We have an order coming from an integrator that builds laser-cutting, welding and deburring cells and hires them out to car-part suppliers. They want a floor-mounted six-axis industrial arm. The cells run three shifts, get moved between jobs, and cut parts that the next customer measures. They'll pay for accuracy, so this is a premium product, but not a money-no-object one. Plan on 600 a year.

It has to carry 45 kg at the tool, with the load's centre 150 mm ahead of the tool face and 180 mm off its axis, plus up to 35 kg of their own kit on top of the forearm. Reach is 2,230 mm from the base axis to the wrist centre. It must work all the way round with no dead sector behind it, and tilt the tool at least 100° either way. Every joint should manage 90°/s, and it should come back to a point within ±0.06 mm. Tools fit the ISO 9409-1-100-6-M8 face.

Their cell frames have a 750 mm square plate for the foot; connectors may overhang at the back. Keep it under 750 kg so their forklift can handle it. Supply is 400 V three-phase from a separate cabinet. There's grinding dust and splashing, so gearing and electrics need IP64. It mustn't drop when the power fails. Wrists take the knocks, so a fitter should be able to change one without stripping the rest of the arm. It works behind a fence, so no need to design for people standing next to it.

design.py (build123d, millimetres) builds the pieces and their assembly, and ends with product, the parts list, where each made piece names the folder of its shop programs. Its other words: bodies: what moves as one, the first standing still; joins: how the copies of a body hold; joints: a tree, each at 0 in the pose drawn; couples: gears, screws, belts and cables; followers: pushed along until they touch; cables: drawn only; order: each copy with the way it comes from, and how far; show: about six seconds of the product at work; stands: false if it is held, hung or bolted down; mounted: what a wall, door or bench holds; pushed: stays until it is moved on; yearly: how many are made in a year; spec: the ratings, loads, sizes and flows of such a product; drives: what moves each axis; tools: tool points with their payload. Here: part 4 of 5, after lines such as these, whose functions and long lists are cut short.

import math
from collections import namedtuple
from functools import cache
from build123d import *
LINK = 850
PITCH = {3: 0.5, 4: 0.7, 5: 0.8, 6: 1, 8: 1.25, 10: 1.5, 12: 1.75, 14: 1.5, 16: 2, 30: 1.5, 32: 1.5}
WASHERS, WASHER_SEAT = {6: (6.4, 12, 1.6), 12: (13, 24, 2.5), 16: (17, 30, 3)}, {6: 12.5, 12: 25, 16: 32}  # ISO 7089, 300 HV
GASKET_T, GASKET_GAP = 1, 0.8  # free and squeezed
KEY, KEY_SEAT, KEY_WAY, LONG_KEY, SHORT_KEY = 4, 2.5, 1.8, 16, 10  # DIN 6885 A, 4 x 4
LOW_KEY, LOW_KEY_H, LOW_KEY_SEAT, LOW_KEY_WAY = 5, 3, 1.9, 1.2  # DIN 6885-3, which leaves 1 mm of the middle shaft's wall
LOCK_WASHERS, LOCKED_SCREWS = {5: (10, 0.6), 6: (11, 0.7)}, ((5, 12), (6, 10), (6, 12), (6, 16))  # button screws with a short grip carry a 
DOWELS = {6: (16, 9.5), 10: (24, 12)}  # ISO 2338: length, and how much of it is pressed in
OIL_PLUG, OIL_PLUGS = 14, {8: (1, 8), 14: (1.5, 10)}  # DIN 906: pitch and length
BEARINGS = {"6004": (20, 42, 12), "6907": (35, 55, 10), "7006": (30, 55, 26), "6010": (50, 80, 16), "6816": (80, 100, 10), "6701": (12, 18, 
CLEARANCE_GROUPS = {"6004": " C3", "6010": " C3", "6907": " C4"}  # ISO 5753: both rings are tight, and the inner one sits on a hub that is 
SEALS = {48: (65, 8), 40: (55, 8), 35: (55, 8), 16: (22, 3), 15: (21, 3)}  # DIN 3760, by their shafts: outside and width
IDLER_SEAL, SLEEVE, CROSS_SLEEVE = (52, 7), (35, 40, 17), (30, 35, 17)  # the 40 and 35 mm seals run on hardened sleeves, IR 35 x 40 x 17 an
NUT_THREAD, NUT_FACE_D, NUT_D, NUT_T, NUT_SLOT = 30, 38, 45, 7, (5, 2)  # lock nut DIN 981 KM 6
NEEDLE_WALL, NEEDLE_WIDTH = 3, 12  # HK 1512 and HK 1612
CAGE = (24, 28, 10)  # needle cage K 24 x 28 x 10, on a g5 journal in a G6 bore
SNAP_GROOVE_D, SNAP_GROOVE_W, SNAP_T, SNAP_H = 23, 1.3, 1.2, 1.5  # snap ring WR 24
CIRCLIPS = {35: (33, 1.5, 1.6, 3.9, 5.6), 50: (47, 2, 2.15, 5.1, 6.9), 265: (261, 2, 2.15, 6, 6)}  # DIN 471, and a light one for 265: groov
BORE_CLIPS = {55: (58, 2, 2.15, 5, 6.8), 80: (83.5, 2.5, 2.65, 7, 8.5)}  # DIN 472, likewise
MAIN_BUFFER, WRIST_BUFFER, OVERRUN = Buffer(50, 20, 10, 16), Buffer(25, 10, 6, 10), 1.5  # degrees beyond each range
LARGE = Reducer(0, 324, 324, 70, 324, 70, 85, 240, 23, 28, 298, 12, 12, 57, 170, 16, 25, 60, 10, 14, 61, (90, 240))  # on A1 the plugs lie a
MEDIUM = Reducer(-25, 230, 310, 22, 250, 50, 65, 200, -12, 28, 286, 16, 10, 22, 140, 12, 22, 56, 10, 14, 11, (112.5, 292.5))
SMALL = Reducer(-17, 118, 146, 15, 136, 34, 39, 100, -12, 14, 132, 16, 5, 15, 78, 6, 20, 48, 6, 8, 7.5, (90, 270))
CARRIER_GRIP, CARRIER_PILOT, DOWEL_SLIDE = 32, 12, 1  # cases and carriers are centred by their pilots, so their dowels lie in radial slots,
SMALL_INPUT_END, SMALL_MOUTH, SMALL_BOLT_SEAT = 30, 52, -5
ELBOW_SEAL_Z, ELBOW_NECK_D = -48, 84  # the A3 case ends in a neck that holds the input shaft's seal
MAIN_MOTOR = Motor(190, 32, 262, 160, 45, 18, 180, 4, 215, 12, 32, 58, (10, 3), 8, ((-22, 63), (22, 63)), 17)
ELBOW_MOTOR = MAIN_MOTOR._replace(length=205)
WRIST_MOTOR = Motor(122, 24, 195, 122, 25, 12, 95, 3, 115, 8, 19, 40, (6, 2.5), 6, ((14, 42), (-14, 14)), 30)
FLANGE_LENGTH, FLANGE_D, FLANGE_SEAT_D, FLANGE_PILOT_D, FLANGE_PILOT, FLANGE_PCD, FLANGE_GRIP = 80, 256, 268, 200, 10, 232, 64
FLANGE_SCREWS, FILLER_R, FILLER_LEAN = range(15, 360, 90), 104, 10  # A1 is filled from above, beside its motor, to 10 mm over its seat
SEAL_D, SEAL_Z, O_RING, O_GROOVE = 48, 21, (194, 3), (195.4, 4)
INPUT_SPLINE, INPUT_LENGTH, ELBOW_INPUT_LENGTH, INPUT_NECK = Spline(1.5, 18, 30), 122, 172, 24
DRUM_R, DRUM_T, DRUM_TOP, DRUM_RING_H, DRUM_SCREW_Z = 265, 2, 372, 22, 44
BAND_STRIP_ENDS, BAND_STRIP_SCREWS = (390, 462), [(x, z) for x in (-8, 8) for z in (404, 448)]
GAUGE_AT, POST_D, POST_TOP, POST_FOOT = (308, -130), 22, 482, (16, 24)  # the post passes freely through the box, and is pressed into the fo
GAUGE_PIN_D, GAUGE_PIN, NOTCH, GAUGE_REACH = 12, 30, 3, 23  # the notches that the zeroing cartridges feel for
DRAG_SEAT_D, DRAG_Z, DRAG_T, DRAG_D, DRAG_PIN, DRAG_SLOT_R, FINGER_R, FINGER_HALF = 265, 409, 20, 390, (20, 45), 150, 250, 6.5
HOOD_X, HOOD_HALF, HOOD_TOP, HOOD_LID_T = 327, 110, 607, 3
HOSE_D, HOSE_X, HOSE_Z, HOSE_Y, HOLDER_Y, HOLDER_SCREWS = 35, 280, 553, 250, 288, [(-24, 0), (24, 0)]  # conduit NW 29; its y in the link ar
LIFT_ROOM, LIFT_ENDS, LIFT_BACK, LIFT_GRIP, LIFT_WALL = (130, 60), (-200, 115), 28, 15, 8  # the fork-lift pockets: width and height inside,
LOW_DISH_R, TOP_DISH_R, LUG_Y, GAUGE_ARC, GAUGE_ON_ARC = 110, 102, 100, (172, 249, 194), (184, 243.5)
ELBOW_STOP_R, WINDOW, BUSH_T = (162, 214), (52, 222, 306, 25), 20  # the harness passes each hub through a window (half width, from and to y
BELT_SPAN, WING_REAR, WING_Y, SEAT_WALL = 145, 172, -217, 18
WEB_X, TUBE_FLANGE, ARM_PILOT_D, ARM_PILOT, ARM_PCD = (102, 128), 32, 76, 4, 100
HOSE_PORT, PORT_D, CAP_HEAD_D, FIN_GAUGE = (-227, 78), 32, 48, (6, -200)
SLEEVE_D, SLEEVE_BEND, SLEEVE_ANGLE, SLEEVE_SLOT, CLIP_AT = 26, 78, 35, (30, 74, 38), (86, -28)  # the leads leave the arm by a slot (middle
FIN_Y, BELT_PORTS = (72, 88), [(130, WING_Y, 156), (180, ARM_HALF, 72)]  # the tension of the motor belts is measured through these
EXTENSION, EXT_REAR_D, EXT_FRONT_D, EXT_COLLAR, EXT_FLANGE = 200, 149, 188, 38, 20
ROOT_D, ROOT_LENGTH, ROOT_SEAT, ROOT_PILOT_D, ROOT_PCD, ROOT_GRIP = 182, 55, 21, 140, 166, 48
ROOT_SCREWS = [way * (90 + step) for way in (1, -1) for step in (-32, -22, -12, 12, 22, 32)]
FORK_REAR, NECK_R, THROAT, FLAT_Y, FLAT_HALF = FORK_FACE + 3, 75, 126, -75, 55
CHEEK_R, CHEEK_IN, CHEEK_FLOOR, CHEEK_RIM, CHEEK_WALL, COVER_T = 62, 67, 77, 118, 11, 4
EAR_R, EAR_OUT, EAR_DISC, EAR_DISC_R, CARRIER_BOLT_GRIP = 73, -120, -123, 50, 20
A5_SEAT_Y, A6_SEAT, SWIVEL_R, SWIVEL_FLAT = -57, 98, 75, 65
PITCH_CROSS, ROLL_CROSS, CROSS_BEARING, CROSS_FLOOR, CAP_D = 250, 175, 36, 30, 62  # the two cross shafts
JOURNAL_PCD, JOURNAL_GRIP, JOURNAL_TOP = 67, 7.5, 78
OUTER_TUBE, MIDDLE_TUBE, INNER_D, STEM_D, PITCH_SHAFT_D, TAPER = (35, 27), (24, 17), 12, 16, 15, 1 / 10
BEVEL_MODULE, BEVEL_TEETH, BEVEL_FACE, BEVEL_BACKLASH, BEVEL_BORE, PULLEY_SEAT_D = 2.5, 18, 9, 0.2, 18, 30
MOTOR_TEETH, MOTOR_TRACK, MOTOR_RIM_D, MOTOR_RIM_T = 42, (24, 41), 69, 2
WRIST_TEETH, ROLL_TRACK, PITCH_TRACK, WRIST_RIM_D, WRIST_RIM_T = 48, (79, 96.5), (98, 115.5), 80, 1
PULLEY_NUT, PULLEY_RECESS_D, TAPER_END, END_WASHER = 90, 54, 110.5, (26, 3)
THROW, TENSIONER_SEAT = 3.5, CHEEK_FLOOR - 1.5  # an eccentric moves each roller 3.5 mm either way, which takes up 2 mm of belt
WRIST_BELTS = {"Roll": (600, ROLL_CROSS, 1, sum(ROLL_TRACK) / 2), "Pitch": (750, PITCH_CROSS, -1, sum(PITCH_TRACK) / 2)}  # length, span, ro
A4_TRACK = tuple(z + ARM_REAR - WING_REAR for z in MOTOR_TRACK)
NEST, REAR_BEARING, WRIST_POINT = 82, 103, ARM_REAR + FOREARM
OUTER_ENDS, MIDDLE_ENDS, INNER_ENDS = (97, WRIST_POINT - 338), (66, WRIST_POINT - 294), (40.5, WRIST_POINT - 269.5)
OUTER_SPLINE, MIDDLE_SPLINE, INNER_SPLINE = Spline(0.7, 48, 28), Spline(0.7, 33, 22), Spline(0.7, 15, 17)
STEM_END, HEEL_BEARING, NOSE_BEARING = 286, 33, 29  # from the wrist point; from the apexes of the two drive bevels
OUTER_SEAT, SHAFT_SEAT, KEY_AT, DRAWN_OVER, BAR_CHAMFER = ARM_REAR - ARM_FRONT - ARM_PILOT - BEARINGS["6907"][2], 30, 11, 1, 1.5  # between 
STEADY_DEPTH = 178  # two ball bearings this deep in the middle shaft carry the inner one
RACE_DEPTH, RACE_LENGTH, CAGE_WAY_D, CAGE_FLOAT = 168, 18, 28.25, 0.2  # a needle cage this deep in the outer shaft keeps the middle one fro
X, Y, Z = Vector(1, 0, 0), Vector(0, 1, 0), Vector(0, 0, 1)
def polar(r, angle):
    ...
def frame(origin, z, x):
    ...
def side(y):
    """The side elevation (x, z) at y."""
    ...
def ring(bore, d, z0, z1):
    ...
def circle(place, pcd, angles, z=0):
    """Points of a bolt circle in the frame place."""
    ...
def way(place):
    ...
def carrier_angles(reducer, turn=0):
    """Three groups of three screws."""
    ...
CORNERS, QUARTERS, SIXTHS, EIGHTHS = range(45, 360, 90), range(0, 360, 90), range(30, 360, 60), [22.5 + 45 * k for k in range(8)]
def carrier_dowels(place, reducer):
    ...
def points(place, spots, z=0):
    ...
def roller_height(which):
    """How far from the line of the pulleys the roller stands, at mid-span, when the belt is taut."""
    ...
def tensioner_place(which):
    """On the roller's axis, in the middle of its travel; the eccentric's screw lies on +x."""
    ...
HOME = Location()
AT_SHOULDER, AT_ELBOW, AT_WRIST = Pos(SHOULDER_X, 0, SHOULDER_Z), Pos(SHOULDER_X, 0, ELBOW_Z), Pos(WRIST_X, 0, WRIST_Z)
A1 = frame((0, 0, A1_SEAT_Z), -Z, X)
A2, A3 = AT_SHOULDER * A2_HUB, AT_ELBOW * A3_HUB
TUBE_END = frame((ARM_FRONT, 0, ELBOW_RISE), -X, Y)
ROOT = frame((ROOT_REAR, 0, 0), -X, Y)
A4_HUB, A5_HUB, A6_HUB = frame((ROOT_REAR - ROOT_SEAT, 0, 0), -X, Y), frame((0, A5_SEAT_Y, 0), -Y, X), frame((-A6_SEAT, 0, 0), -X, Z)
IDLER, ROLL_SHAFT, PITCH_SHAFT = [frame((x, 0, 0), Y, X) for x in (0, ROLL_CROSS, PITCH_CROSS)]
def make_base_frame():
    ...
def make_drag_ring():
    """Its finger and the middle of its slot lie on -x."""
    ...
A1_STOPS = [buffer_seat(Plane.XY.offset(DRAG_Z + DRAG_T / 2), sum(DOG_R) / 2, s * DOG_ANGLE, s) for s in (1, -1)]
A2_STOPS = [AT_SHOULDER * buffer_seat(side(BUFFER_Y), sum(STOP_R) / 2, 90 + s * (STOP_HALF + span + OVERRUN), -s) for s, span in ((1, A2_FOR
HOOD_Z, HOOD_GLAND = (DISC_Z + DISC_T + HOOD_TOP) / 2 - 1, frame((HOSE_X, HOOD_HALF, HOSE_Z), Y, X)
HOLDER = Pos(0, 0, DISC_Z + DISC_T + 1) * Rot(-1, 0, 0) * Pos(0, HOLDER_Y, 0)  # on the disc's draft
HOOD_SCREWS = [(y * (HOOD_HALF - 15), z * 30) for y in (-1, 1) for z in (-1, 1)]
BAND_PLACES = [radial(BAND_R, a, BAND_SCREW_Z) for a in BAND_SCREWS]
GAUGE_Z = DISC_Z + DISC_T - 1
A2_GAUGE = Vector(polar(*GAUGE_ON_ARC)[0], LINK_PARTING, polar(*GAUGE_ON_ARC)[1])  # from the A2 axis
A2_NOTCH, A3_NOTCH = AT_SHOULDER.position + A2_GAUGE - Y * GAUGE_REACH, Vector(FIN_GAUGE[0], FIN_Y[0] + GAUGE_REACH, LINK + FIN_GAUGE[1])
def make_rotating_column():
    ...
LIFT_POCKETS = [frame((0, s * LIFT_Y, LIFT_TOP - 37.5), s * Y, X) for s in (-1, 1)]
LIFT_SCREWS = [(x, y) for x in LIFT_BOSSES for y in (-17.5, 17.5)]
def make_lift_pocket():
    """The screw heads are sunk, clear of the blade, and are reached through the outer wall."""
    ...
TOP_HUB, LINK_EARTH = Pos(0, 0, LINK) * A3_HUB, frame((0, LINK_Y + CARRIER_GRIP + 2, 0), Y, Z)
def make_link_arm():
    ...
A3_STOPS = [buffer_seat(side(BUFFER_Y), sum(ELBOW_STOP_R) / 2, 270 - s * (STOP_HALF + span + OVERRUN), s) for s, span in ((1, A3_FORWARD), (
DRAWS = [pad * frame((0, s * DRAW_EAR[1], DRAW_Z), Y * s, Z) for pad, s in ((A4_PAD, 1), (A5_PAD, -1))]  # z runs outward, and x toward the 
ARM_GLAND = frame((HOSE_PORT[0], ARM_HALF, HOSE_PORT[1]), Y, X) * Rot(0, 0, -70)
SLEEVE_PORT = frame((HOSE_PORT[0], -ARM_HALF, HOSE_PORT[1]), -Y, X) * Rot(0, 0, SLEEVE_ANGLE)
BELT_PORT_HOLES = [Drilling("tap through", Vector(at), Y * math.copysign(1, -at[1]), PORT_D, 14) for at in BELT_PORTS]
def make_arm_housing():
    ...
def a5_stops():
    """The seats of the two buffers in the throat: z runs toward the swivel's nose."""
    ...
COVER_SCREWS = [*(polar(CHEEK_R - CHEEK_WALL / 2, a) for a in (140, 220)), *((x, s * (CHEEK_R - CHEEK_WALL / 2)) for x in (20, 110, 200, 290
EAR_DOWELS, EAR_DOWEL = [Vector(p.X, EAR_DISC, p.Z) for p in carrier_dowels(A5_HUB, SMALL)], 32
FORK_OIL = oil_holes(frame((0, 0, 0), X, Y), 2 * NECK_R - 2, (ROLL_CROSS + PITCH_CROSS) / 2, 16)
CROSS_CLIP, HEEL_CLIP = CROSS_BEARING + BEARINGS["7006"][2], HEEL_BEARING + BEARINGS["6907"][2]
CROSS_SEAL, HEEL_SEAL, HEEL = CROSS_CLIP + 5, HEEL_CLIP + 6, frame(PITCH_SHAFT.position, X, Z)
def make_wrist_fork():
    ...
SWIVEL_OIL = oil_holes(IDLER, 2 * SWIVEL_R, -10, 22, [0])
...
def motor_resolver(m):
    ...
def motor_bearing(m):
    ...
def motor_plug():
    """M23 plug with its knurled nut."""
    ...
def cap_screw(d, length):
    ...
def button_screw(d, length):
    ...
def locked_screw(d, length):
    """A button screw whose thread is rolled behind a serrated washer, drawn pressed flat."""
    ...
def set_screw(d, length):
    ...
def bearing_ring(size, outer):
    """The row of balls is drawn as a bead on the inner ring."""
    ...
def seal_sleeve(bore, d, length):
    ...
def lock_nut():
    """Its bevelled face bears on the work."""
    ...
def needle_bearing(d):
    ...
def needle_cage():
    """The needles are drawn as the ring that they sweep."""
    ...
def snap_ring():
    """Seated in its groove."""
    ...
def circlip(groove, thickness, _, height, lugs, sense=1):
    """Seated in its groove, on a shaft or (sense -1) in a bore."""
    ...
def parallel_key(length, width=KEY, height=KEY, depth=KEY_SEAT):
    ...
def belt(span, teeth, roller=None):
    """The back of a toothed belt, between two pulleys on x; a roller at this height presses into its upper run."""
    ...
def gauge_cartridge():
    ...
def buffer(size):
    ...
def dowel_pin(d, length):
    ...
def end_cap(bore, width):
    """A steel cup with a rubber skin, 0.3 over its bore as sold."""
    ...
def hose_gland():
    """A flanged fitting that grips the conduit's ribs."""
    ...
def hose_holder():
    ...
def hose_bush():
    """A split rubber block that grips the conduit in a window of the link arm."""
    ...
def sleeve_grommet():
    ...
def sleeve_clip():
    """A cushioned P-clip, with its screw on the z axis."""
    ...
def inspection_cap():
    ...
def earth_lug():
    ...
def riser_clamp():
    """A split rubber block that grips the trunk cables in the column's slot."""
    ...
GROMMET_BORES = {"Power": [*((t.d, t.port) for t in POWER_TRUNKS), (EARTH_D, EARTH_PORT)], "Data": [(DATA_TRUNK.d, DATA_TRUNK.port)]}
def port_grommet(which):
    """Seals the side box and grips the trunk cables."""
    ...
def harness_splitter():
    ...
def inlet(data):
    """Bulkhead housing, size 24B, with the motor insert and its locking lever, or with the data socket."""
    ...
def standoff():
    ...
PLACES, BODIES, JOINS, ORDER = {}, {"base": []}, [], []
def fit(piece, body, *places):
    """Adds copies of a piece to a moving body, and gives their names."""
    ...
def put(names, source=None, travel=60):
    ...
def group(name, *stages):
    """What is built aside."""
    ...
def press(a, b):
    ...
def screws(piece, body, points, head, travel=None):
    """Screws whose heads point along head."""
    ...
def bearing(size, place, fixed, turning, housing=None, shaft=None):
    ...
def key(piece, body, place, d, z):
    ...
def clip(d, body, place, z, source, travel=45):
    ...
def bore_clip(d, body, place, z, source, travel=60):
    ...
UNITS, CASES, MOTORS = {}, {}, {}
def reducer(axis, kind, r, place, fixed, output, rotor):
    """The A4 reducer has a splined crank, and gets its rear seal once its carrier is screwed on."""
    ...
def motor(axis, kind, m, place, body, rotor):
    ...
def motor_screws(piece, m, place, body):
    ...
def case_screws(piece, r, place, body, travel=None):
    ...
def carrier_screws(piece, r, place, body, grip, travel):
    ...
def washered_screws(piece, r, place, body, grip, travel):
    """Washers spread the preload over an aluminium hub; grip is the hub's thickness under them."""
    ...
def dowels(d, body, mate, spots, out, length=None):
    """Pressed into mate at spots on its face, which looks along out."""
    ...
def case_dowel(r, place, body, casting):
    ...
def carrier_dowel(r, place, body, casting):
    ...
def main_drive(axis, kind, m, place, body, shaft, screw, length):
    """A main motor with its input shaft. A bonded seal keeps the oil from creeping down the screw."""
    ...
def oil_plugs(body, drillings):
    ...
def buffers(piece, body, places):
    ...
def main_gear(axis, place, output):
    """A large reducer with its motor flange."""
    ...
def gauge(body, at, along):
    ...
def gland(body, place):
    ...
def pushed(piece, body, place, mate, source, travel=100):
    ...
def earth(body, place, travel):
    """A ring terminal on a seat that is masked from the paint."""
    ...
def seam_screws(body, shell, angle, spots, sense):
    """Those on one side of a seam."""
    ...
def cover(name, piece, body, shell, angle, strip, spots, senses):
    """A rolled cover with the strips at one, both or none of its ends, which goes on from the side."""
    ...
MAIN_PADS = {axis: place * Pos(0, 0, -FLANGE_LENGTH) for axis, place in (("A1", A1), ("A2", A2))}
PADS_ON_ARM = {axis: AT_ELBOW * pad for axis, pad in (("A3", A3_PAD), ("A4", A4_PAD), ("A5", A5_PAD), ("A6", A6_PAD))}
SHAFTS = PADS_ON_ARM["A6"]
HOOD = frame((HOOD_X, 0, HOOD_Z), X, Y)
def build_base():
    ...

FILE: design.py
def build_column():
    casting = fit("Rotating column", "column", HOME)
    lid = group("hood", put(fit("Hood lid", "column", HOOD)), put(fit("Harness splitter", "column", HOOD), -X), screws("Button screw M5x16", "column", points(HOOD, SPLITTER_SCREWS, HOOD_LID_T), X))
    gear = main_gear("A1", A1, "base")
    column = group("column", put(casting), case_dowel(LARGE, A1, "column", casting), put(gear, -Z, 160), case_screws("Screw M12x80", LARGE, A1, "column"),
                   pushed("Gauge pin", "column", frame(A2_NOTCH - Y * GAUGE_PIN, Y, X), casting, Y), *buffers("Buffer", "column", A1_STOPS + A2_STOPS), gauge("column", (*GAUGE_AT, GAUGE_Z), Z),
                   pushed("Harness clamp", "column", HOME, casting, -Z), *gland("column", HOOD_GLAND), put(fit("Hose holder", "column", HOLDER), way(HOLDER), 20),
                   screws("Screw M6x16", "column", points(HOLDER, HOLDER_SCREWS, 7), way(HOLDER)), put(lid, X, 80), screws("Button screw M5x12", "column", points(HOOD, HOOD_SCREWS, HOOD_LID_T), X))
    stages = [put(column, Z, 120), carrier_screws("Screw M16x55", LARGE, A1, "base", CARRIER_GRIP, 480),
              *(cover(f"band {angle}", "Drum band", "column", BAND, angle, "Band strip", BAND_STRIP_SCREWS, (1,)) for angle in (90, 270)),
              *(screws("Button screw M6x12", "column", points(p, [(0, 0)], DRUM_T), way(p)) for p in BAND_PLACES), *(seam_screws("column", BAND, angle, BAND_STRIP_SCREWS, 1) for angle in (0, 180)),
              case_dowel(LARGE, A2, "column", casting), put(main_gear("A2", A2, "link arm"), Y, 160), case_screws("Screw M12x80", LARGE, A2, "column")]
    for axis, place in MAIN_PADS.items():
        stages += [put(main_drive(axis, "Main", MAIN_MOTOR, place, "column", "Input shaft", "Screw M8x80", INPUT_LENGTH), -way(place), 460), motor_screws("Screw M12x40", MAIN_MOTOR, place, "column")]
    for place in LIFT_POCKETS:
        stages += [put(fit("Lift pocket", "column", place), way(place)), screws("Screw M12x40", "column", points(place, LIFT_SCREWS, LIFT_GRIP), way(place), 240)]
    return stages


def bush(z, up):
    """Goes into a hub of the link arm, and from there into its window."""
    part = fit("Hose bush", "link arm", AT_SHOULDER * Pos(0, 0, z))
    press(part, ["Link arm-1"])
    return {"put": part, "path": [[0, 0, 70 * up], [0, 200, 0]]}


def build_link_arm():
    casting = fit("Link arm", "link arm", AT_SHOULDER)
    link = group("link arm", put(casting), *(carrier_dowel(r, place, "link arm", casting) for r, place in ((LARGE, A2), (MEDIUM, A3))), *earth("link arm", AT_SHOULDER * LINK_EARTH, 180),
                 gauge("link arm", AT_SHOULDER.position + A2_GAUGE, Y), pushed("Gauge pin", "link arm", AT_SHOULDER * frame(A3_NOTCH + Y * GAUGE_PIN, -Y, X), casting, -Y))
    return [put(link, Y, 100), *washered_screws("Screw M16x55", LARGE, A2, "link arm", CARRIER_GRIP, 230), bush(LOW_DISH_R + 2, -1)]


def end_screw(piece, body, place, z):
    """Draws a pulley onto its shaft."""
    return [put(fit("Belt washer", body, place * Pos(0, 0, z)), way(place)), screws(piece, body, points(place, [(0, 0)], z + END_WASHER[1]), way(place))]

def build_arm():
    casting = fit("Arm housing", "arm", AT_ELBOW)
    outer, outer_pulley = fit("Outer shaft", "A4 shaft", SHAFTS), fit("Outer pulley", "A4 shaft", SHAFTS)
    middle, middle_pulley = fit("Middle shaft", "A5 shaft", SHAFTS), fit("Middle pulley", "A5 shaft", SHAFTS)
    press(outer_pulley, outer)
    press(middle_pulley, middle)
    steadies = [put(bearing("6701", SHAFTS * Pos(0, 0, z + s * (BEARINGS["6701"][2] / 2 + 0.5) - BEARINGS["6701"][2] / 2), "A5 shaft", "A6 shaft", middle), X * -s, STEADY_DEPTH + 10) for z, s in zip(STEADIES, (-1, 1))]
    rear_ring, front_ring = [put(fit("Snap ring", "A5 shaft", SHAFTS * Pos(0, 0, z + (SNAP_GROOVE_W - SNAP_T) / 2)), X, RACE_DEPTH + 40) for z in SNAP_GROOVES]
    cage = put(fit("Needle cage", "A5 shaft", SHAFTS * Pos(0, 0, CAGE_Z - CAGE[2] / 2)), X, RACE_DEPTH + 40)  # packed with lithium-complex grease, NLGI 2
    shafts = [group("outer shaft", put(outer), key("Key 4x16", "A4 shaft", SHAFTS, OUTER_TUBE[0], OUTER_ENDS[0] + KEY_AT), put(outer_pulley, X), bore_clip(80, "arm", SHAFTS, REAR_BEARING - BORE_CLIPS[80][2], -X, 850),
                    put(bearing("6010", SHAFTS * Pos(0, 0, REAR_BEARING), "arm", "A4 shaft", casting, outer_pulley), -X, 850), clip(50, "A4 shaft", SHAFTS, OUTER_CLIP, -X, 850)),
              group("middle shaft", put(middle), *steadies, front_ring, cage, rear_ring, key("Key 5x16", "A5 shaft", SHAFTS, MIDDLE_TUBE[0], MIDDLE_ENDS[0] + KEY_AT), put(middle_pulley, X), bore_clip(55, "A4 shaft", SHAFTS, NEST_CLIP, -X, 930),
                    put(bearing("6907", SHAFTS * Pos(0, 0, NEST), "A4 shaft", "A5 shaft", outer_pulley, middle_pulley), -X, 930), clip(35, "A5 shaft", SHAFTS, MIDDLE_CLIP, -X, 930))]
    nested = group("shafts", put(shafts[0]), put(shafts[1], X, 950), put(fit("Inner shaft", "A6 shaft", SHAFTS), X, 1000))
    gear = group("A3 gear", put(reducer("A3", "Medium", MEDIUM, A3, "arm", "link arm", "A3 rotor")), pushed("Shaft seal", "arm", A3 * Pos(0, 0, ELBOW_SEAL_Z + 1), CASES["A3"], -Y))
    tube = AT_ELBOW * TUBE_END
    stages = [put(casting), case_dowel(MEDIUM, A3, "arm", casting), put(gear, Y, 100), case_screws("Screw M10x45", MEDIUM, A3, "arm"), *oil_plugs("arm", case_oil(MEDIUM, A3)),
              put(bearing("6907", tube * Pos(0, 0, -ARM_PILOT - BEARINGS["6907"][2]), "arm", "A4 shaft", casting), -X),  # the shaft floats in this one
              put(nested, X, 1150), put(dowels(6, "arm", casting, circle(tube, ARM_PCD, [0]), -X), -X, 30)]
    # Each endless belt goes in slack through the A6 motor's bore, over the ends of the shafts. Its motor's pulley slides into it, and a screw draws it taut.
    for axis, track, toward, draw in (("A4", A4_TRACK, -Y, DRAWS[0]), ("A5", MOTOR_TRACK, -Z, DRAWS[1])):
        place, rotor = PADS_ON_ARM[axis], f"{axis} rotor"
        drive = group(f"{axis} motor", put(motor(axis, "Wrist", WRIST_MOTOR, place, "arm", rotor)), put(fit("Motor pulley", rotor, place), -X), *end_screw("Screw M6x16", rotor, place, MOTOR_TRACK[1]))
        stages += [{"put": fit("Motor belt", "arm", frame((SHAFTS * Pos(0, 0, sum(track) / 2)).position, X, toward)), "in_place": "threaded"},
                   put(drive, X, 80), screws("Screw M6x20", "arm", [(AT_ELBOW * draw).position], way(draw)), motor_screws("Screw M8x30", WRIST_MOTOR, place, "arm")]
    roll_motor = group("A6 motor", put(motor("A6", "Wrist", WRIST_MOTOR, SHAFTS, "arm", "A6 shaft")), put(fit("Coupling", "A6 shaft", SHAFTS), -X), put(fit("Set screw M5x5", "A6 shaft", SHAFTS * SET_SCREW), way(SHAFTS * SET_SCREW), 20))
    place, port = PADS_ON_ARM["A3"], AT_ELBOW * SLEEVE_PORT
    stages += [put(roll_motor, X, 80), motor_screws("Screw M8x30", WRIST_MOTOR, SHAFTS, "arm"),
               put(main_drive("A3", "Elbow", ELBOW_MOTOR, place, "arm", "Elbow input shaft", "Screw M8x130", ELBOW_INPUT_LENGTH), -Y, 240), motor_screws("Screw M12x40", ELBOW_MOTOR, place, "arm"),
               gauge("arm", AT_ELBOW.position + Vector(FIN_GAUGE[0], FIN_Y[0], FIN_GAUGE[1]), -Y), *buffers("Buffer", "arm", [AT_ELBOW * stop for stop in A3_STOPS]), *gland("arm", AT_ELBOW * ARM_GLAND),
               pushed("Sleeve grommet", "arm", port, casting, -Y, 30), put(fit("Sleeve clip", "arm", port * Pos(*CLIP_AT)), -Y, 20), screws("Button screw M6x12", "arm", points(port, [CLIP_AT], 2), -Y),
               *(put(fit("Inspection cap", "arm", Plane(AT_ELBOW.position + hole.at, z_dir=-hole.along).location), -hole.along, 30) for hole in BELT_PORT_HOLES)]
    extension = fit("Arm extension", "arm", tube)
    return [put(group("arm", *stages), -Y, 100), *washered_screws("Screw M12x55", MEDIUM, A3, "link arm", CARRIER_GRIP, 230), bush(LINK - TOP_DISH_R - 4 - BUSH_T, 1),
            put(extension, -X, 460), screws("Screw M10x40", "arm", circle(tube, ARM_PCD, EIGHTHS, EXT_FLANGE), -X, 460), put(dowels(6, "arm", extension, circle(tube, ROOT_PCD, [0], EXTENSION), -X), -X, 30)]


def cross_shaft(body, place, holder, casting=None):
    """A cross bevel with its pair of bearings, and the sleeve for its seal. A cap, or a needle bearing and a seal, close its bore. casting: what it is pressed into."""
    gear, top = fit("Cross bevel", body, place), place * Pos(0, 0, ROLL_TRACK[0])
    stages = [put(gear), put(bearing("7006", place * Pos(0, 0, CROSS_BEARING), holder, body, casting, gear), Y), pushed("Seal sleeve 30", body, place * Pos(0, 0, CROSS_CLIP), gear, Y),
              key("Key 4x10", body, place, PULLEY_SEAT_D, PULLEY_KEY)]
    if body == "A6 idler":
        stages += [pushed("Needle bearing 15", body, top, gear, Y), pushed("Seal 15", body, top * Pos(0, 0, NEEDLE_WIDTH + 0.5), gear, Y)]
    else:
        stages.append(pushed("Shaft cap", body, top, gear, Y))
    return put(group(body, *stages), Y, 110)


def tensioner(which, screw):
    place, roller = AT_WRIST * tensioner_place(which), f"{which} roller"
    eccentric = fit(f"{which} eccentric", "fork", place)
    rings = bearing("3202", place * Pos(0, 0, WRIST_BELTS[which][3] - BEARINGS["3202"][2] / 2), roller, "fork", shaft=eccentric)
    return [put(group(roller, put(eccentric), put(rings, Y, 20)), Y), screws(screw, "fork", points(place, [(THROW, 0)], eccentric_top(which)), Y)]


def wrist_belt(which):
    """It goes on 10 mm slack, over the pulley that has its rim inside."""
    _, _, s, y = WRIST_BELTS[which]
    return put(fit(f"{which} belt", "fork", AT_WRIST * frame((0, y, 0), -s * Y, X)), Y)


def small_gear(axis, place, fixed, output, rotor):
    return [put(reducer(axis, "Small", SMALL, place, fixed, output, rotor)), *oil_plugs(fixed, case_oil(SMALL, place))]


def build_fork(fork):
    """The gear room, closed by its seals, and the A4 reducer with the root."""
    a4, root, roll, pitch, heel_ = [AT_WRIST * place for place in (A4_HUB, ROOT, ROLL_SHAFT, PITCH_SHAFT, HEEL)]
    nose, along = frame(roll.position, -X, Z), AT_WRIST * frame((0, 0, 0), X, Z)
    roll_gear, stem, pitch_gear = fit("Roll drive bevel", "A6 shaft", nose), fit("Roll stem", "A6 shaft", along), fit("Pitch drive bevel", "A5 shaft", heel_)
    press(stem, roll_gear)
    roll_drive = group("roll drive", put(stem), key("Key 4x16", "A6 shaft", along, INNER_D, STEM_KEY), put(roll_gear, -X), put(bearing("6004", nose * Pos(0, 0, NOSE_BEARING), "fork", "A6 shaft", fork, roll_gear), -X))
    pitch_drive = group("pitch drive", put(pitch_gear), pushed("Seal 16", "A5 shaft", heel_ * Pos(0, 0, TOE_FLOOR + NEEDLE_WIDTH + 1.5), pitch_gear, -X),
                        pushed("Needle bearing 16", "A5 shaft", heel_ * Pos(0, 0, TOE_FLOOR + 1), pitch_gear, -X), put(bearing("6907", heel_ * Pos(0, 0, HEEL_BEARING), "fork", "A5 shaft", fork, pitch_gear), X),
                        pushed("Seal sleeve", "A5 shaft", heel_ * Pos(0, 0, HEEL_CLIP), pitch_gear, X), clip(JOURNAL_D, "A5 shaft", heel_, HEEL_END, X))
    stages = [put(fork), *oil_plugs("fork", [hole._replace(at=hole.at + AT_WRIST.position) for hole in FORK_OIL]), *buffers("Wrist buffer", "fork", [AT_WRIST * stop for stop in a5_stops()]),
              put(roll_drive, X, 200), put(pitch_drive, X, 70), bore_clip(55, "fork", heel_, HEEL_CLIP, X), pushed("Seal 40x55", "fork", heel_ * Pos(0, 0, HEEL_SEAL), fork, X)]
    for body, place in (("A6 cross", roll), ("A5 cross", pitch)):
        stages += [cross_shaft(body, place, "fork", fork), bore_clip(55, "fork", place, CROSS_CLIP, Y), pushed("Seal 35x55", "fork", place * Pos(0, 0, CROSS_SEAL), fork, Y)]
    collar = fit("Wrist root", "arm", root)
    gear = group("A4 gear", put(collar), case_dowel(SMALL, a4, "arm", collar), put(group("A4 reducer", *small_gear("A4", a4, "arm", "fork", "A4 shaft")), -X), case_screws("Screw M5x25", SMALL, a4, "arm"))
    return [*stages, pushed("Bore cap", "fork", frame(pitch.position + Y * FLAT_Y, Y, X), fork, -Y, 20), carrier_dowel(SMALL, a4, "fork", fork), put(gear, X),
            screws("Screw M6x60", "fork", circle(a4, SMALL.out_pcd, carrier_angles(SMALL, 60), SMALL_BOLT_SEAT), X), pushed("Small reducer seal", "arm", a4, CASES["A4"], X)]


def build_swivel(fork):
    """The swivel housing between the cheeks, with the reducers of A5 and A6."""
    a5, a6, idler = [AT_WRIST * place for place in (A5_HUB, A6_HUB, IDLER)]
    swivel, journal, flange, gear = fit("Swivel housing", "swivel", AT_WRIST), fit("Swivel journal", "swivel", idler), fit("Tool flange", "flange", a6), frame(idler.position, -X, Z)
    gear5 = group("A5 gear", put(swivel), *oil_plugs("swivel", [hole._replace(at=hole.at + AT_WRIST.position) for hole in SWIVEL_OIL]), *(case_dowel(SMALL, place, "swivel", swivel) for place in (a5, a6)),
                  put(group("A5 reducer", *small_gear("A5", a5, "swivel", "fork", "pitch shaft")), -Y), case_screws("Screw M5x25", SMALL, a5, "swivel"))
    shaft = group("pitch shaft", put(fit("Pitch shaft", "pitch shaft", idler)), key("Key 4x16", "pitch shaft", idler, JOURNAL_D, A5_SEAT_Y - HUB_KEY))
    keyed = group("flange bevel", put(fit("Flange bevel", "A6 input", gear)), key("Key 4x16", "A6 input", gear, JOURNAL_D, A6_SEAT + HUB_KEY))
    gear6 = group("A6 gear", *small_gear("A6", a6, "swivel", "flange", "A6 input"), put(keyed, X), clip(JOURNAL_D, "A6 input", gear, A6_SEAT + SMALL_INPUT_END, -X))
    support = group("swivel journal", put(journal), put(bearing("6816", idler * Pos(0, 0, CHEEK_IN), "fork", "swivel", fork, journal), -Y))  # goes into the cheek by its outer ring
    return [put(gear5, -X, 170), put(shaft, Y, 220), clip(JOURNAL_D, "pitch shaft", idler, PITCH_CLIP, -Y), pushed("Cheek plug", "fork", a5, fork, -Y),
            put(dowels(SMALL.dowel, "fork", fork, carrier_dowels(a5, SMALL), Y, EAR_DOWEL), -Y, 50), *washered_screws("Screw M6x30", SMALL, a5, "fork", CARRIER_BOLT_GRIP - WASHERS[6][2], 60),
            cross_shaft("A6 idler", idler, "swivel"), put(support, Y),
            screws("Screw M5x20", "swivel", circle(idler, JOURNAL_PCD, SIXTHS, SWIVEL_FLAT + JOURNAL_GRIP), Y, 70), pushed("Seal 35x52", "swivel", idler * Pos(0, 0, CROSS_SEAL), journal, Y),
            put(gear6, -X, 110), case_screws("Screw M5x25", SMALL, a6, "swivel"), put(group("tool flange", put(flange), carrier_dowel(SMALL, a6, "flange", flange)), -X),
            carrier_screws("Screw M6x30", SMALL, a6, "flange", CARRIER_BOLT_GRIP, 60)]


def build_wrist():
    fork = fit("Wrist fork", "fork", AT_WRIST)
    root, idler, roll, pitch = [AT_WRIST * place for place in (ROOT, IDLER, ROLL_SHAFT, PITCH_SHAFT)]
    lid = AT_WRIST * Pos(0, CHEEK_RIM + GASKET_GAP + COVER_T, 0) * side(0).location

    def on_cross(piece, body, place):
        return [put(fit(piece, body, place), Y), put(fit("Lock nut", body, place * Pos(0, 0, PULLEY_NUT)), Y, 45)]

    stages = [*build_fork(fork), *build_swivel(fork), *on_cross("Roll pulley", "A6 cross", roll), wrist_belt("Roll"), *on_cross("Idler pulley", "A6 idler", idler), *tensioner("Roll", "Button screw M5x30"),
              *on_cross("Pitch drive pulley", "A5 cross", pitch), wrist_belt("Pitch"), key("Key 4x10", "pitch shaft", idler, PITCH_KEY_D, PITCH_KEY),
              pushed("Pitch pulley", "pitch shaft", idler, ["Pitch shaft-1"], Y), *end_screw("Button screw M6x16", "pitch shaft", idler, TAPER_END), *tensioner("Pitch", "Button screw M5x50"),
              put(fit("Belt gasket", "fork", lid * Pos(0, 0, COVER_T + (GASKET_GAP - GASKET_T) / 2)), Y), put(fit("Belt cover", "fork", lid), Y), screws("Button screw M4x12", "fork", points(lid, COVER_SCREWS), Y)]
    bolts, half = screws("Screw M6x65", "arm", circle(root, ROOT_PCD, ROOT_SCREWS, ROOT_GRIP), -X)["put"], len(ROOT_SCREWS) // 2
    return [put(group("wrist", *stages), -X, 260), {"put": bolts[:half], "path": [[-80, 0, 0], [0, 0, -120]]}, {"put": bolts[half:], "path": [[-80, 0, 0], [0, 0, 120]]}]


for build in (build_base, build_column, build_link_arm, build_arm, build_wrist):
    ORDER.extend(build())


def placed(name, piece):
    return [place * piece for place in PLACES[name]]


if __name__ == "__main__":
    assembly = Compound(children=[
        *placed("Base frame", make_base_frame()),  # Base frame
        *placed("Drag ring", make_drag_ring()),  # Drag ring
        *placed("Connection box", make_connection_box()),  # Connection box
        *placed("Gauge post", make_gauge_post()),  # Gauge post
        *placed("Side box", make_side_box()),  # Side box
        *placed("Lid gasket", make_lid_gasket()),  # Lid gasket
        *placed("Side box lid", make_side_box_lid()),  # Side box lid
        *placed("Resolver board", make_resolver_board()),  # Resolver board
        *placed("Interface plate", make_interface_plate()),  # Interface plate
        *placed("Drum back", make_drum_back()),  # Drum back
        *placed("Seam strip", make_seam_strip()),  # Seam strip
        *placed("Drum shell", make_drum_shell()),  # Drum shell
        *placed("Rotating column", make_rotating_column()),  # Rotating column
        *placed("Hood lid", make_hood_lid()),  # Hood lid
        *placed("Motor flange", make_motor_flange()),  # Motor flange
        *placed("Gauge pin", make_gauge_pin()),  # Gauge pin
        *placed("Drum band", make_drum_band()),  # Drum band
        *placed("Band strip", make_band_strip()),  # Band strip
        *placed("Input shaft", make_input_shaft()),  # Input shaft
        *placed("Lift pocket", make_lift_pocket()),  # Lift pocket
        *placed("Link arm", make_link_arm()),  # Link arm
        *placed("Arm housing", make_arm_housing()),  # Arm housing
        *placed("Outer shaft", make_outer_shaft()),  # Outer shaft
        *placed("Outer pulley", make_outer_pulley()),  # Outer pulley
        *placed("Middle shaft", make_middle_shaft()),  # Middle shaft
        *placed("Middle pulley", make_middle_pulley()),  # Middle pulley
        *placed("Needle cage", needle_cage()),  # Needle cage
        *placed("Snap ring", snap_ring()),  # Snap ring
        *placed("Inner shaft", make_inner_shaft()),  # Inner shaft
        *placed("Coupling", make_coupling()),  # Coupling
        *placed("Motor pulley", make_motor_pulley()),  # Motor pulley
        *placed("Belt washer", make_belt_washer()),  # Belt washer
        *placed("Elbow input shaft", make_elbow_input_shaft()),  # Elbow input shaft
        *placed("Arm extension", make_arm_extension()),  # Arm extension
        *placed("Wrist fork", make_wrist_fork()),  # Wrist fork
        *placed("Swivel housing", make_swivel_housing()),  # Swivel housing
        *placed("Roll drive bevel", make_roll_drive_bevel()),  # Roll drive bevel
        *placed("Roll stem", make_roll_stem()),  # Roll stem
        *placed("Pitch drive bevel", make_pitch_drive_bevel()),  # Pitch drive bevel
        *placed("Cross bevel", make_cross_bevel()),  # Cross bevel
        *placed("Wrist root", make_wrist_root()),  # Wrist root
        *placed("Pitch shaft", make_pitch_shaft()),  # Pitch shaft
        *placed("Cheek plug", make_cheek_plug()),  # Cheek plug
        *placed("Swivel journal", make_swivel_journal()),  # Swivel journal
        *placed("Flange bevel", make_flange_bevel()),  # Flange bevel
        *placed("Tool flange", make_tool_flange()),  # Tool flange
        *placed("Roll pulley", make_roll_pulley()),  # Roll pulley
        *placed("Idler pulley", make_idler_pulley()),  # Idler pulley
        *placed("Pitch drive pulley", make_pitch_drive_pulley()),  # Pitch drive pulley
        *placed("Pitch pulley", make_pitch_pulley()),  # Pitch pulley
        *placed("Roll eccentric", make_roll_eccentric()),  # Roll eccentric
        *placed("Pitch eccentric", make_pitch_eccentric()),  # Pitch eccentric
        *placed("Belt gasket", make_belt_gasket()),  # Belt gasket
        *placed("Belt cover", make_belt_cover()),  # Belt cover
        *placed("Power grommet", port_grommet("Power")),  # Power grommet
        *placed("Motor inlet", inlet(data=False)),  # Motor inlet
        *placed("Earth lug", earth_lug()),  # Earth lug
        *placed("Data grommet", port_grommet("Data")),  # Data grommet
        *placed("Data inlet", inlet(data=True)),  # Data inlet
        *placed("Standoff", standoff()),  # Standoff
        *placed("Dowel 6x16", dowel_pin(6, DOWELS[6][0])),  # Dowel 6x16
        *placed("Dowel 6x32", dowel_pin(6, EAR_DOWEL)),  # Dowel 6x32
        *placed("Dowel 10x24", dowel_pin(10, DOWELS[10][0])),  # Dowel 10x24
        *placed("Dowel 20x45", dowel_pin(*DRAG_PIN)),  # Dowel 20x45
        *placed("Harness splitter", harness_splitter()),  # Harness splitter
        *placed("Shaft seal", shaft_seal(SEAL_D, *SEALS[SEAL_D])),  # Shaft seal
        *placed("Seal 40x55", shaft_seal(SLEEVE[1], *SEALS[SLEEVE[1]])),  # Seal 40x55
        *placed("Seal 35x55", shaft_seal(CROSS_SLEEVE[1], *SEALS[CROSS_SLEEVE[1]])),  # Seal 35x55
        *placed("Seal 35x52", shaft_seal(CROSS_SLEEVE[1], *IDLER_SEAL)),  # Seal 35x52
        *placed("Seal 16", shaft_seal(STEM_D, *SEALS[STEM_D])),  # Seal 16
        *placed("Seal 15", shaft_seal(PITCH_SHAFT_D, *SEALS[PITCH_SHAFT_D])),  # Seal 15
        *placed("Seal sleeve", seal_sleeve(*SLEEVE)),  # Seal sleeve
        *placed("Seal sleeve 30", seal_sleeve(*CROSS_SLEEVE)),  # Seal sleeve 30
        *placed("O-ring", Solid.make_torus(sum(O_RING) / 2 + 0.5, O_RING[1] / 2)),  # O-ring
        *placed("Large reducer case", reducer_case(LARGE)),  # Large reducer case
        *placed("Large reducer crank", reducer_crank(LARGE, INPUT_SPLINE)),  # Large reducer crank
        *placed("Large reducer carrier", reducer_carrier(LARGE)),  # Large reducer carrier
        *placed("Large reducer bearing", reducer_bearing(LARGE)),  # Large reducer bearing
        *placed("Large reducer disc", reducer_disc(LARGE)),  # Large reducer disc
        *placed("Oil plug", set_screw(OIL_PLUG, OIL_PLUGS[OIL_PLUG][1])),  # Oil plug
        *placed("Small oil plug", set_screw(SMALL.plug, OIL_PLUGS[SMALL.plug][1])),  # Small oil plug
        *placed("Buffer", buffer(MAIN_BUFFER)),  # Buffer
        *placed("Wrist buffer", buffer(WRIST_BUFFER)),  # Wrist buffer
        *placed("Gauge cartridge", gauge_cartridge()),  # Gauge cartridge
        *placed("Harness clamp", riser_clamp()),  # Harness clamp
        *placed("Hose gland", hose_gland()),  # Hose gland
        *placed("Hose holder", hose_holder()),  # Hose holder
        *placed("Hose bush", hose_bush()),  # Hose bush
        *placed("Sleeve grommet", sleeve_grommet()),  # Sleeve grommet
        *placed("Sleeve clip", sleeve_clip()),  # Sleeve clip
        *placed("Main motor stator", motor_stator(MAIN_MOTOR)),  # Main motor stator
        *placed("Main motor rotor", motor_rotor(MAIN_MOTOR)),  # Main motor rotor
        *placed("Main motor housing", motor_housing(MAIN_MOTOR)),  # Main motor housing
        *placed("Main motor brake", motor_brake(MAIN_MOTOR)),  # Main motor brake
        *placed("Main motor resolver", motor_resolver(MAIN_MOTOR)),  # Main motor resolver
        *placed("Main motor bearing", motor_bearing(MAIN_MOTOR)),  # Main motor bearing
        *placed("Main motor plug", motor_plug()),  # Main motor plug
        *placed("Bonded seal", ring(8.7, 14, 0, 1)),  # Bonded seal
        *placed("Washer M16", ring(*WASHERS[16][:2], 0, WASHERS[16][2])),  # Washer M16

        *placed("Key 4x16", parallel_key(LONG_KEY)),  # Key 4x16
        *placed("Key 5x16", parallel_key(LONG_KEY, LOW_KEY, LOW_KEY_H, LOW_KEY_SEAT)),  # Key 5x16
        *placed("Bearing 6010 outer", bearing_ring("6010", outer=True)),  # Bearing 6010 outer
        *placed("Bearing 6010 inner", bearing_ring("6010", outer=False)),  # Bearing 6010 inner
        *placed("Circlip 265", circlip(*CIRCLIPS[DRAG_SEAT_D])),  # Circlip 265
        *placed("Circlip 50", circlip(*CIRCLIPS[50])),  # Circlip 50
        *placed("Bearing 6907 outer", bearing_ring("6907", outer=True)),  # Bearing 6907 outer
        *placed("Bearing 6907 inner", bearing_ring("6907", outer=False)),  # Bearing 6907 inner
        *placed("Circlip 35", circlip(*CIRCLIPS[35])),  # Circlip 35
        *placed("Wrist motor stator", motor_stator(WRIST_MOTOR)),  # Wrist motor stator
        *placed("Wrist motor rotor", motor_rotor(WRIST_MOTOR)),  # Wrist motor rotor
        *placed("Wrist motor housing", motor_housing(WRIST_MOTOR)),  # Wrist motor housing
        *placed("Wrist motor brake", motor_brake(WRIST_MOTOR)),  # Wrist motor brake
        *placed("Wrist motor resolver", motor_resolver(WRIST_MOTOR)),  # Wrist motor resolver
        *placed("Wrist motor bearing", motor_bearing(WRIST_MOTOR)),  # Wrist motor bearing
        *placed("Wrist motor plug", motor_plug()),  # Wrist motor plug
        *placed("Bore circlip 55", circlip(*BORE_CLIPS[55], -1)),  # Bore circlip 55
        *placed("Medium reducer case", reducer_case(MEDIUM)),  # Medium reducer case
        *placed("Medium reducer crank", reducer_crank(MEDIUM, INPUT_SPLINE)),  # Medium reducer crank
        *placed("Medium reducer carrier", reducer_carrier(MEDIUM)),  # Medium reducer carrier
        *placed("Medium reducer bearing", reducer_bearing(MEDIUM)),  # Medium reducer bearing
        *placed("Medium reducer disc", reducer_disc(MEDIUM)),  # Medium reducer disc
        *placed("Bore circlip 80", circlip(*BORE_CLIPS[80], -1)),  # Bore circlip 80
        *placed("Motor belt", belt(BELT_SPAN, MOTOR_TEETH)),  # Motor belt
        *placed("Elbow motor stator", motor_stator(ELBOW_MOTOR)),  # Elbow motor stator
        *placed("Elbow motor rotor", motor_rotor(ELBOW_MOTOR)),  # Elbow motor rotor
        *placed("Elbow motor housing", motor_housing(ELBOW_MOTOR)),  # Elbow motor housing
        *placed("Elbow motor brake", motor_brake(ELBOW_MOTOR)),  # Elbow motor brake
        *placed("Elbow motor resolver", motor_resolver(ELBOW_MOTOR)),  # Elbow motor resolver
        *placed("Elbow motor bearing", motor_bearing(ELBOW_MOTOR)),  # Elbow motor bearing
        *placed("Elbow motor plug", motor_plug()),  # Elbow motor plug
        *placed("Inspection cap", inspection_cap()),  # Inspection cap
        *placed("Washer M12", ring(*WASHERS[12][:2], 0, WASHERS[12][2])),  # Washer M12
        *placed("Washer M6", ring(*WASHERS[6][:2], 0, WASHERS[6][2])),  # Washer M6
        *placed("Bearing 6004 outer", bearing_ring("6004", outer=True)),  # Bearing 6004 outer
        *placed("Bearing 6004 inner", bearing_ring("6004", outer=False)),  # Bearing 6004 inner
        *placed("Bearing 7006 outer", bearing_ring("7006", outer=True)),  # Bearing 7006 outer
        *placed("Bearing 7006 inner", bearing_ring("7006", outer=False)),  # Bearing 7006 inner
        *placed("Key 4x10", parallel_key(SHORT_KEY)),  # Key 4x10
        *placed("Shaft cap", end_cap(PITCH_SHAFT_D + 2 * NEEDLE_WALL, 4)),  # Shaft cap
        *placed("Bore cap", end_cap(CAP_D, 8)),  # Bore cap
        *placed("Small reducer case", reducer_case(SMALL)),  # Small reducer case
        *placed("Small reducer crank", reducer_crank(SMALL)),  # Small reducer crank
        *placed("Small reducer splined crank", reducer_crank(SMALL, OUTER_SPLINE)),  # Small reducer splined crank
        *placed("Small reducer carrier", reducer_carrier(SMALL)),  # Small reducer carrier
        *placed("Small reducer bearing", reducer_bearing(SMALL)),  # Small reducer bearing
        *placed("Small reducer disc", reducer_disc(SMALL)),  # Small reducer disc
        *placed("Small reducer seal", reducer_seal(SMALL)),  # Small reducer seal
        *placed("Bearing 6816 outer", bearing_ring("6816", outer=True)),  # Bearing 6816 outer
        *placed("Bearing 6816 inner", bearing_ring("6816", outer=False)),  # Bearing 6816 inner
        *placed("Needle bearing 15", needle_bearing(PITCH_SHAFT_D)),  # Needle bearing 15
        *placed("Needle bearing 16", needle_bearing(STEM_D)),  # Needle bearing 16
        *placed("Lock nut", lock_nut()),  # Lock nut
        *placed("Roll belt", belt(ROLL_CROSS, WRIST_TEETH, roller_height("Roll"))),  # Roll belt
        *placed("Pitch belt", belt(PITCH_CROSS, WRIST_TEETH, roller_height("Pitch"))),  # Pitch belt
        *placed("Bearing 3202 outer", bearing_ring("3202", outer=True)),  # Bearing 3202 outer
        *placed("Bearing 6701 outer", bearing_ring("6701", outer=True)),  # Bearing 6701 outer
        *placed("Bearing 3202 inner", bearing_ring("3202", outer=False)),  # Bearing 3202 inner
        *placed("Bearing 6701 inner", bearing_ring("6701", outer=False)),  # Bearing 6701 inner
        *placed("Screw M6x16", cap_screw(6, 16)),  # Screw M6x16
        *placed("Button screw M4x12", button_screw(4, 12)),  # Button screw M4x12
        *placed("Button screw M5x8", button_screw(5, 8)),  # Button screw M5x8
        *placed("Button screw M5x16", button_screw(5, 16)),  # Button screw M5x16
        *placed("Screw M3x8", cap_screw(3, 8)),  # Screw M3x8
        *placed("Button screw M6x10", locked_screw(6, 10)),  # Button screw M6x10
        *placed("Button screw M6x12", locked_screw(6, 12)),  # Button screw M6x12
        *placed("Screw M6x30", cap_screw(6, 30)),  # Screw M6x30
        *placed("Screw M10x80", cap_screw(10, 80)),  # Screw M10x80
        *placed("Screw M12x80", cap_screw(12, 80)),  # Screw M12x80
        *placed("Button screw M5x12", locked_screw(5, 12)),  # Button screw M5x12
        *placed("Screw M16x55", cap_screw(16, 55)),  # Screw M16x55
        *placed("Screw M8x80", cap_screw(8, 80)),  # Screw M8x80
        *placed("Screw M12x40", cap_screw(12, 40)),  # Screw M12x40
        *placed("Set screw M5x5", set_screw(5, 5)),  # Set screw M5x5
        *placed("Screw M10x45", cap_screw(10, 45)),  # Screw M10x45
        *placed("Screw M8x30", cap_screw(8, 30)),  # Screw M8x30
        *placed("Screw M8x130", cap_screw(8, 130)),  # Screw M8x130
        *placed("Screw M12x55", cap_screw(12, 55)),  # Screw M12x55
        *placed("Screw M10x40", cap_screw(10, 40)),  # Screw M10x40
        *placed("Screw M5x25", cap_screw(5, 25)),  # Screw M5x25
        *placed("Screw M6x60", cap_screw(6, 60)),  # Screw M6x60
        *placed("Screw M5x20", cap_screw(5, 20)),  # Screw M5x20
        *placed("Button screw M5x30", button_screw(5, 30)),  # Button screw M5x30
        *placed("Button screw M6x16", locked_screw(6, 16)),  # Button screw M6x16
        *placed("Button screw M5x50", button_screw(5, 50)),  # Button screw M5x50
        *placed("Screw M6x20", cap_screw(6, 20)),  # Screw M6x20
        *placed("Screw M6x65", cap_screw(6, 65)),  # Screw M6x65
    ])

ORANGE, BLACK = "#e8641e paint", "#1c1c1e paint"
IRON, ALLOY, BAR, SHEET, PLATE = "ductile iron", "aluminium A356", "aluminium 6061-T6", "mild steel S235", "aluminium 5052-H32"
GEAR, SHAFT, STEEL, STRUCTURAL = "case-hardening steel 16MnCr5", "alloy steel 42CrMo4", "steel C45", "structural steel S355"
MADE = {
    (IRON, BLACK): ["Base frame"], (IRON, ORANGE): ["Rotating column"],
    (ALLOY, ORANGE): ["Link arm", "Arm housing", "Arm extension", "Wrist fork", "Swivel housing"], (ALLOY, BLACK): ["Side box"],
    (BAR, ORANGE): ["Wrist root", "Cheek plug"], (BAR, "aluminium"): ["Motor flange"],
    (SHEET, BLACK): ["Drum shell", "Drum back", "Drum band", "Seam strip", "Band strip", "Connection box", "Interface plate"], (SHEET, ORANGE): ["Hood lid"], (SHEET, "zinc steel"): ["Belt washer"],
    (STRUCTURAL, BLACK): ["Drag ring", "Lift pocket"],
    (PLATE, BLACK): ["Side box lid"], (PLATE, ORANGE): ["Belt cover"],
    (GEAR, "steel"): ["Input shaft", "Elbow input shaft", "Cross bevel", "Pitch drive bevel", "Roll drive bevel", "Roll stem", "Flange bevel", "Pitch shaft"],
    (SHAFT, "steel"): ["Outer shaft", "Middle shaft", "Inner shaft"], (SHAFT, "blackened steel"): ["Tool flange"],
    (STEEL, "blackened steel"): ["Motor pulley", "Outer pulley", "Middle pulley", "Roll pulley", "Idler pulley", "Pitch drive pulley", "Pitch pulley", "Coupling", "Swivel journal", "Gauge post", "Gauge pin", "Roll eccentric", "Pitch eccentric"],
    ("rubber", "black rubber"): ["Belt gasket", "Lid gasket"], ("FR4", "green"): ["Resolver board"],
}


def thread(d, spots, z0, z1, male=False, pitch=None):
    return [{"male": male, "d": d, "pitch": pitch or PITCH[d], "from": [x, y, z0], "to": [x, y, z1]} for x, y in spots]


def tapped(drillings, pitch):
    return [{"male": False, "d": hole.d, "pitch": pitch, "from": list(hole.at), "to": list(hole.at + hole.along * hole.depth)} for hole in drillings]


def bought(name, finish, grams, material="steel", **more):
    return {"bought": name, "finish": finish, "material": material, "grams": grams, **more}


def reducer_pieces(kind, r, name, finish, grams):
    threads = {"carrier": thread(r.out_screw, [polar(r.out_pcd / 2, a) for a in carrier_angles(r)], r.face, r.face - carrier_thread(r)),
               "case": tapped(case_oil(r), OIL_PLUGS[r.plug][0]) + (thread(10, [polar(FLANGE_PCD / 2, a) for a in FLANGE_SCREWS], 0, 19) if r is LARGE else [])}
    return {f"{kind} reducer {part}": bought(name, {"case": finish, "seal": "brown rubber"}.get(part, "steel"), g, "rubber FKM" if part == "seal" else "steel", threads=threads.get(part, []))
            for part, g in zip(("case", "carrier", "bearing", "disc", "crank", "splined crank", "seal"), grams)}


def motor_pieces(kind, m, name, grams):
    looks = {"housing": (BLACK, "aluminium"), "stator": ("copper", "steel"), "rotor": ("steel", "steel"), "brake": ("blackened steel", "steel"), "resolver": ("brass", "steel"), "bearing": ("steel", "steel"), "plug": ("nickel", "brass")}
    threads = {"rotor": thread(m.end_screw, [(0, 0)], m.shaft_length, m.shaft_length - 20), "housing": tapped(draw_holes(m), PITCH[6])}
    return {f"{kind} motor {part}": bought(name, finish, g, material, threads=threads.get(part, [])) for (part, (finish, material)), g in zip(looks.items(), grams)}


PIECES = {
    **{name: {"folder": name.lower().replace(" ", "_"), "material": material, "finish": finish} for (material, finish), names in MADE.items() for name in names},
    # A1's main bearings tilt under 4400 Nm at rest with the arm stretched, and under 9800 Nm when A2 gives its peak
    **reducer_pieces("Large", LARGE, "cycloidal reducer with main bearings and lip seal, size 500, 4900 Nm, tilting moment 11000 Nm, oil bath", ORANGE, (22900, 15000, 900, 2100, 1050)),
    **reducer_pieces("Medium", MEDIUM, "cycloidal reducer with main bearings and lip seal, size 160, 1900 Nm, oil bath", ORANGE, (14450, 9500, 600, 2400, 1100)),
    **reducer_pieces("Small", SMALL, "hollow-shaft cycloidal reducer with main bearings and lip seals, size 25, 270 Nm, oil bath", ORANGE, (1980, 1200, 180, 360, 390, 410, 60)),
    **motor_pieces("Main", MAIN_MOTOR, "AC servo motor 400 V 4.9 kW 3000 rpm, 27 Nm at standstill, with resolver, PTC thermal protector, 24 V brake and plugs", (7200, 9000, 7500, 2400, 350, 300, 80)),
    **motor_pieces("Elbow", ELBOW_MOTOR, "AC servo motor 400 V 3.6 kW 3000 rpm, 17 Nm at standstill, with resolver, PTC thermal protector, 24 V brake and plugs", (5600, 6500, 5600, 2000, 350, 250, 80)),
    **motor_pieces("Wrist", WRIST_MOTOR, "AC servo motor 400 V 1.4 kW 4500 rpm, 4.5 Nm at standstill, with resolver, PTC thermal protector, 24 V brake and plugs", (2400, 2200, 1500, 600, 150, 90, 80)),
    # Cap screws are of class 12.9 and clamp degreased faces; those on turning parts and on the eccentrics, and the lock nuts, go on with threadlocker. The wrist's oil joints get flange sealant.
    **{f"Washer M{d}": {"bought": f"ISO7089 M{d}", "finish": "blackened steel"} for d in WASHERS},
    **{name: {"bought": "ISO4762 " + name.split()[-1], "finish": "blackened steel"} for name in PLACES if name.startswith("Screw")},
    **{name: {"bought": "ISO7380 " + name.split()[-1], "finish": "zinc steel"} for name in PLACES if name.startswith("Button screw")},
    **{f"Button screw M{d}x{length}": bought(f"button head screw ISO 7380 M{d} x {length} with captive serrated lock washer", "zinc steel", round(d * d * (length + 7) / 160, 1),
                                             threads=thread(d, [(0, 0)], 0, LOCK_WASHERS[d][1] - length, True)) for d, length in LOCKED_SCREWS},
    **{name: {"bought": "ISO2338 " + name.split()[-1]} for name in PLACES if name.startswith("Dowel")},
    "Dowel 20x45": bought("hardened dowel pin ISO 8734 A 20 m6 x 45, 550 to 650 HV", "steel", 110),  # A1's end stop
    **{f"Bearing {size} {part}": bought(f"ball bearing {size}-2RS" + CLEARANCE_GROUPS.get(size, ""), "steel", g) for size, grams in (
        ("6004", (48, 21)), ("6907", (48, 26)), ("6010", (175, 86)), ("6816", (98, 53)), ("6701", (2, 1)), ("3202", (45, 21))) for part, g in zip(("outer", "inner"), grams)},
    **{f"Bearing 7006 {part}": bought("matched pair of angular-contact ball bearings 7006-B, 40 degrees, 30 x 55 x 26, back to back", "steel", g) for part, g in (("outer", 145), ("inner", 85))},
    "Lock nut": bought("slotted lock nut DIN 981 KM 6, M30 x 1.5", "steel", 43, threads=thread(NUT_THREAD, [(0, 0)], 0, NUT_T)),
    **{f"Circlip {d}": bought(f"circlip DIN 471 {d} x {t}", "blackened steel", g, "spring steel", flexible=True) for (d, (_, t, *_)), g in zip(CIRCLIPS.items(), (4, 10))},
    "Circlip 265": bought("light circlip of flat wire 6 x 2, for a 265 shaft", "blackened steel", 75, "spring steel", flexible=True),
    **{f"Bore circlip {d}": bought(f"circlip DIN 472 {d} x {t}", "blackened steel", g, "spring steel", flexible=True) for (d, (_, t, *_)), g in zip(BORE_CLIPS.items(), (8, 22))},
    "Key 4x16": bought("parallel key DIN 6885 A 4 x 4 x 16", "steel", 2), "Key 4x10": bought("parallel key DIN 6885 A 4 x 4 x 10", "steel", 1.2),
    "Key 5x16": bought("low parallel key DIN 6885-3 A 5 x 3 x 16", "steel", 1.8),
    "Set screw M5x5": {"bought": "ISO4026 M5x5"}, "O-ring": {"bought": "ORING 194x3", "material": "rubber NBR"},
    **{f"Needle bearing {d}": bought(f"drawn cup needle roller bearing HK {d}{NEEDLE_WIDTH}", "steel", 11) for d in (PITCH_SHAFT_D, STEM_D)},
    "Needle cage": bought("needle roller and cage assembly K 24 x 28 x 10", "steel", 8.5),
    "Snap ring": bought("snap ring WR 24, a circlip without lugs, 24 x 1.2", "blackened steel", 1, "spring steel", flexible=True),
    **{name: bought(f"rotary shaft seal DIN 3760 {size}", "brown rubber", g, "rubber FKM") for name, size, g in (
        ("Shaft seal", "48 x 65 x 8", 22), ("Seal 40x55", "40 x 55 x 8", 17), ("Seal 35x55", "35 x 55 x 8", 20), ("Seal 35x52", "35 x 52 x 7", 15), ("Seal 16", "16 x 22 x 3", 1.5), ("Seal 15", "15 x 21 x 3", 1.5))},
    "Seal sleeve": bought("hardened inner ring IR 35 x 40 x 17, plunge-ground for seals", "steel", 39),
    "Seal sleeve 30": bought("hardened inner ring IR 30 x 35 x 17, plunge-ground for seals", "steel", 33),
    "Bonded seal": bought("bonded sealing washer M8, 8.7 x 14 x 1", "zinc steel", 0.7), "Shaft cap": bought("end cap seal 21 x 4", "black rubber", 2, "rubber NBR"),
    **{name: bought(f"magnetic screw plug DIN 906 M{d} x {pitch}", ORANGE, g, threads=thread(d, [(0, 0)], 0, -length, True, pitch))
       for name, g, (d, (pitch, length)) in zip(("Small oil plug", "Oil plug"), (2, 9), OIL_PLUGS.items())},
    "Bore cap": bought("end cap seal 62 x 8", ORANGE, 25, "rubber NBR"),
    "Motor belt": bought("toothed belt 500-5MGT-15", "black rubber", 30, "rubber CR"),
    **{f"{which} belt": bought(f"toothed belt {length}-5MGT-15", "black rubber", 0.06 * length, "rubber CR") for which, (length, *_) in WRIST_BELTS.items()},
    **{name: bought(f"polyurethane buffer {b.d} x {b.height} with M{b.stud} stud", "black rubber", g, "TPU", threads=thread(b.stud, [(0, 0)], 0, -b.stud_length, True))
       for name, b, g in (("Buffer", MAIN_BUFFER, 90), ("Wrist buffer", WRIST_BUFFER, 14))},
    "Gauge cartridge": bought("zeroing gauge cartridge M12 with cap", "nickel", 50, threads=thread(12, [(0, 0)], 0, -14, True)),
    "Hose gland": bought("flanged conduit gland NW 29 with seal", "black plastic", 40, "PA6"), "Hose holder": bought("conduit holder NW 29", "black plastic", 45, "PA6"),
    "Hose bush": bought("split conduit bush 104 x 84 for NW 29", "black rubber", 170, "rubber EPDM"),
    "Sleeve grommet": bought("split oval grommet 74 x 38", "black rubber", 25, "rubber EPDM"), "Sleeve clip": bought("cushioned P-clip DIN 3016, 26 mm", "zinc steel", 15),
    "Inspection cap": bought("screw cap M32 x 1.5 with seal", "black plastic", 10, "PA6", threads=thread(PORT_D, [(0, 0)], 0, -10, True)), "Earth lug": bought("ring terminal M5, 4 mm2", "nickel", 2, "copper"),
    "Harness clamp": bought("split cable clamp 50 x 120, five cables", "black rubber", 130, "rubber EPDM"),
    **{f"{which} grommet": bought(f"split sealing grommet 50 mm, {len(bores)} cable", "black rubber", 35, "rubber EPDM") for which, bores in GROMMET_BORES.items()},
    "Harness splitter": bought("sealed terminal box IP67, 600 V 40 A, with keyed plug-in terminals and a screened chamber for signals", "grey plastic", 450, "PA6", threads=thread(5, SPLITTER_SCREWS, 0, -15)),
    "Motor inlet": bought("power inlet 400 V 40 A, industrial connector size 24B, six modules of 3 + 2 contacts, and earth", BLACK, 380, "aluminium"),
    "Data inlet": bought("24 V supply and data inlet, M23 socket on a size 24B adapter plate", BLACK, 160, "aluminium"),
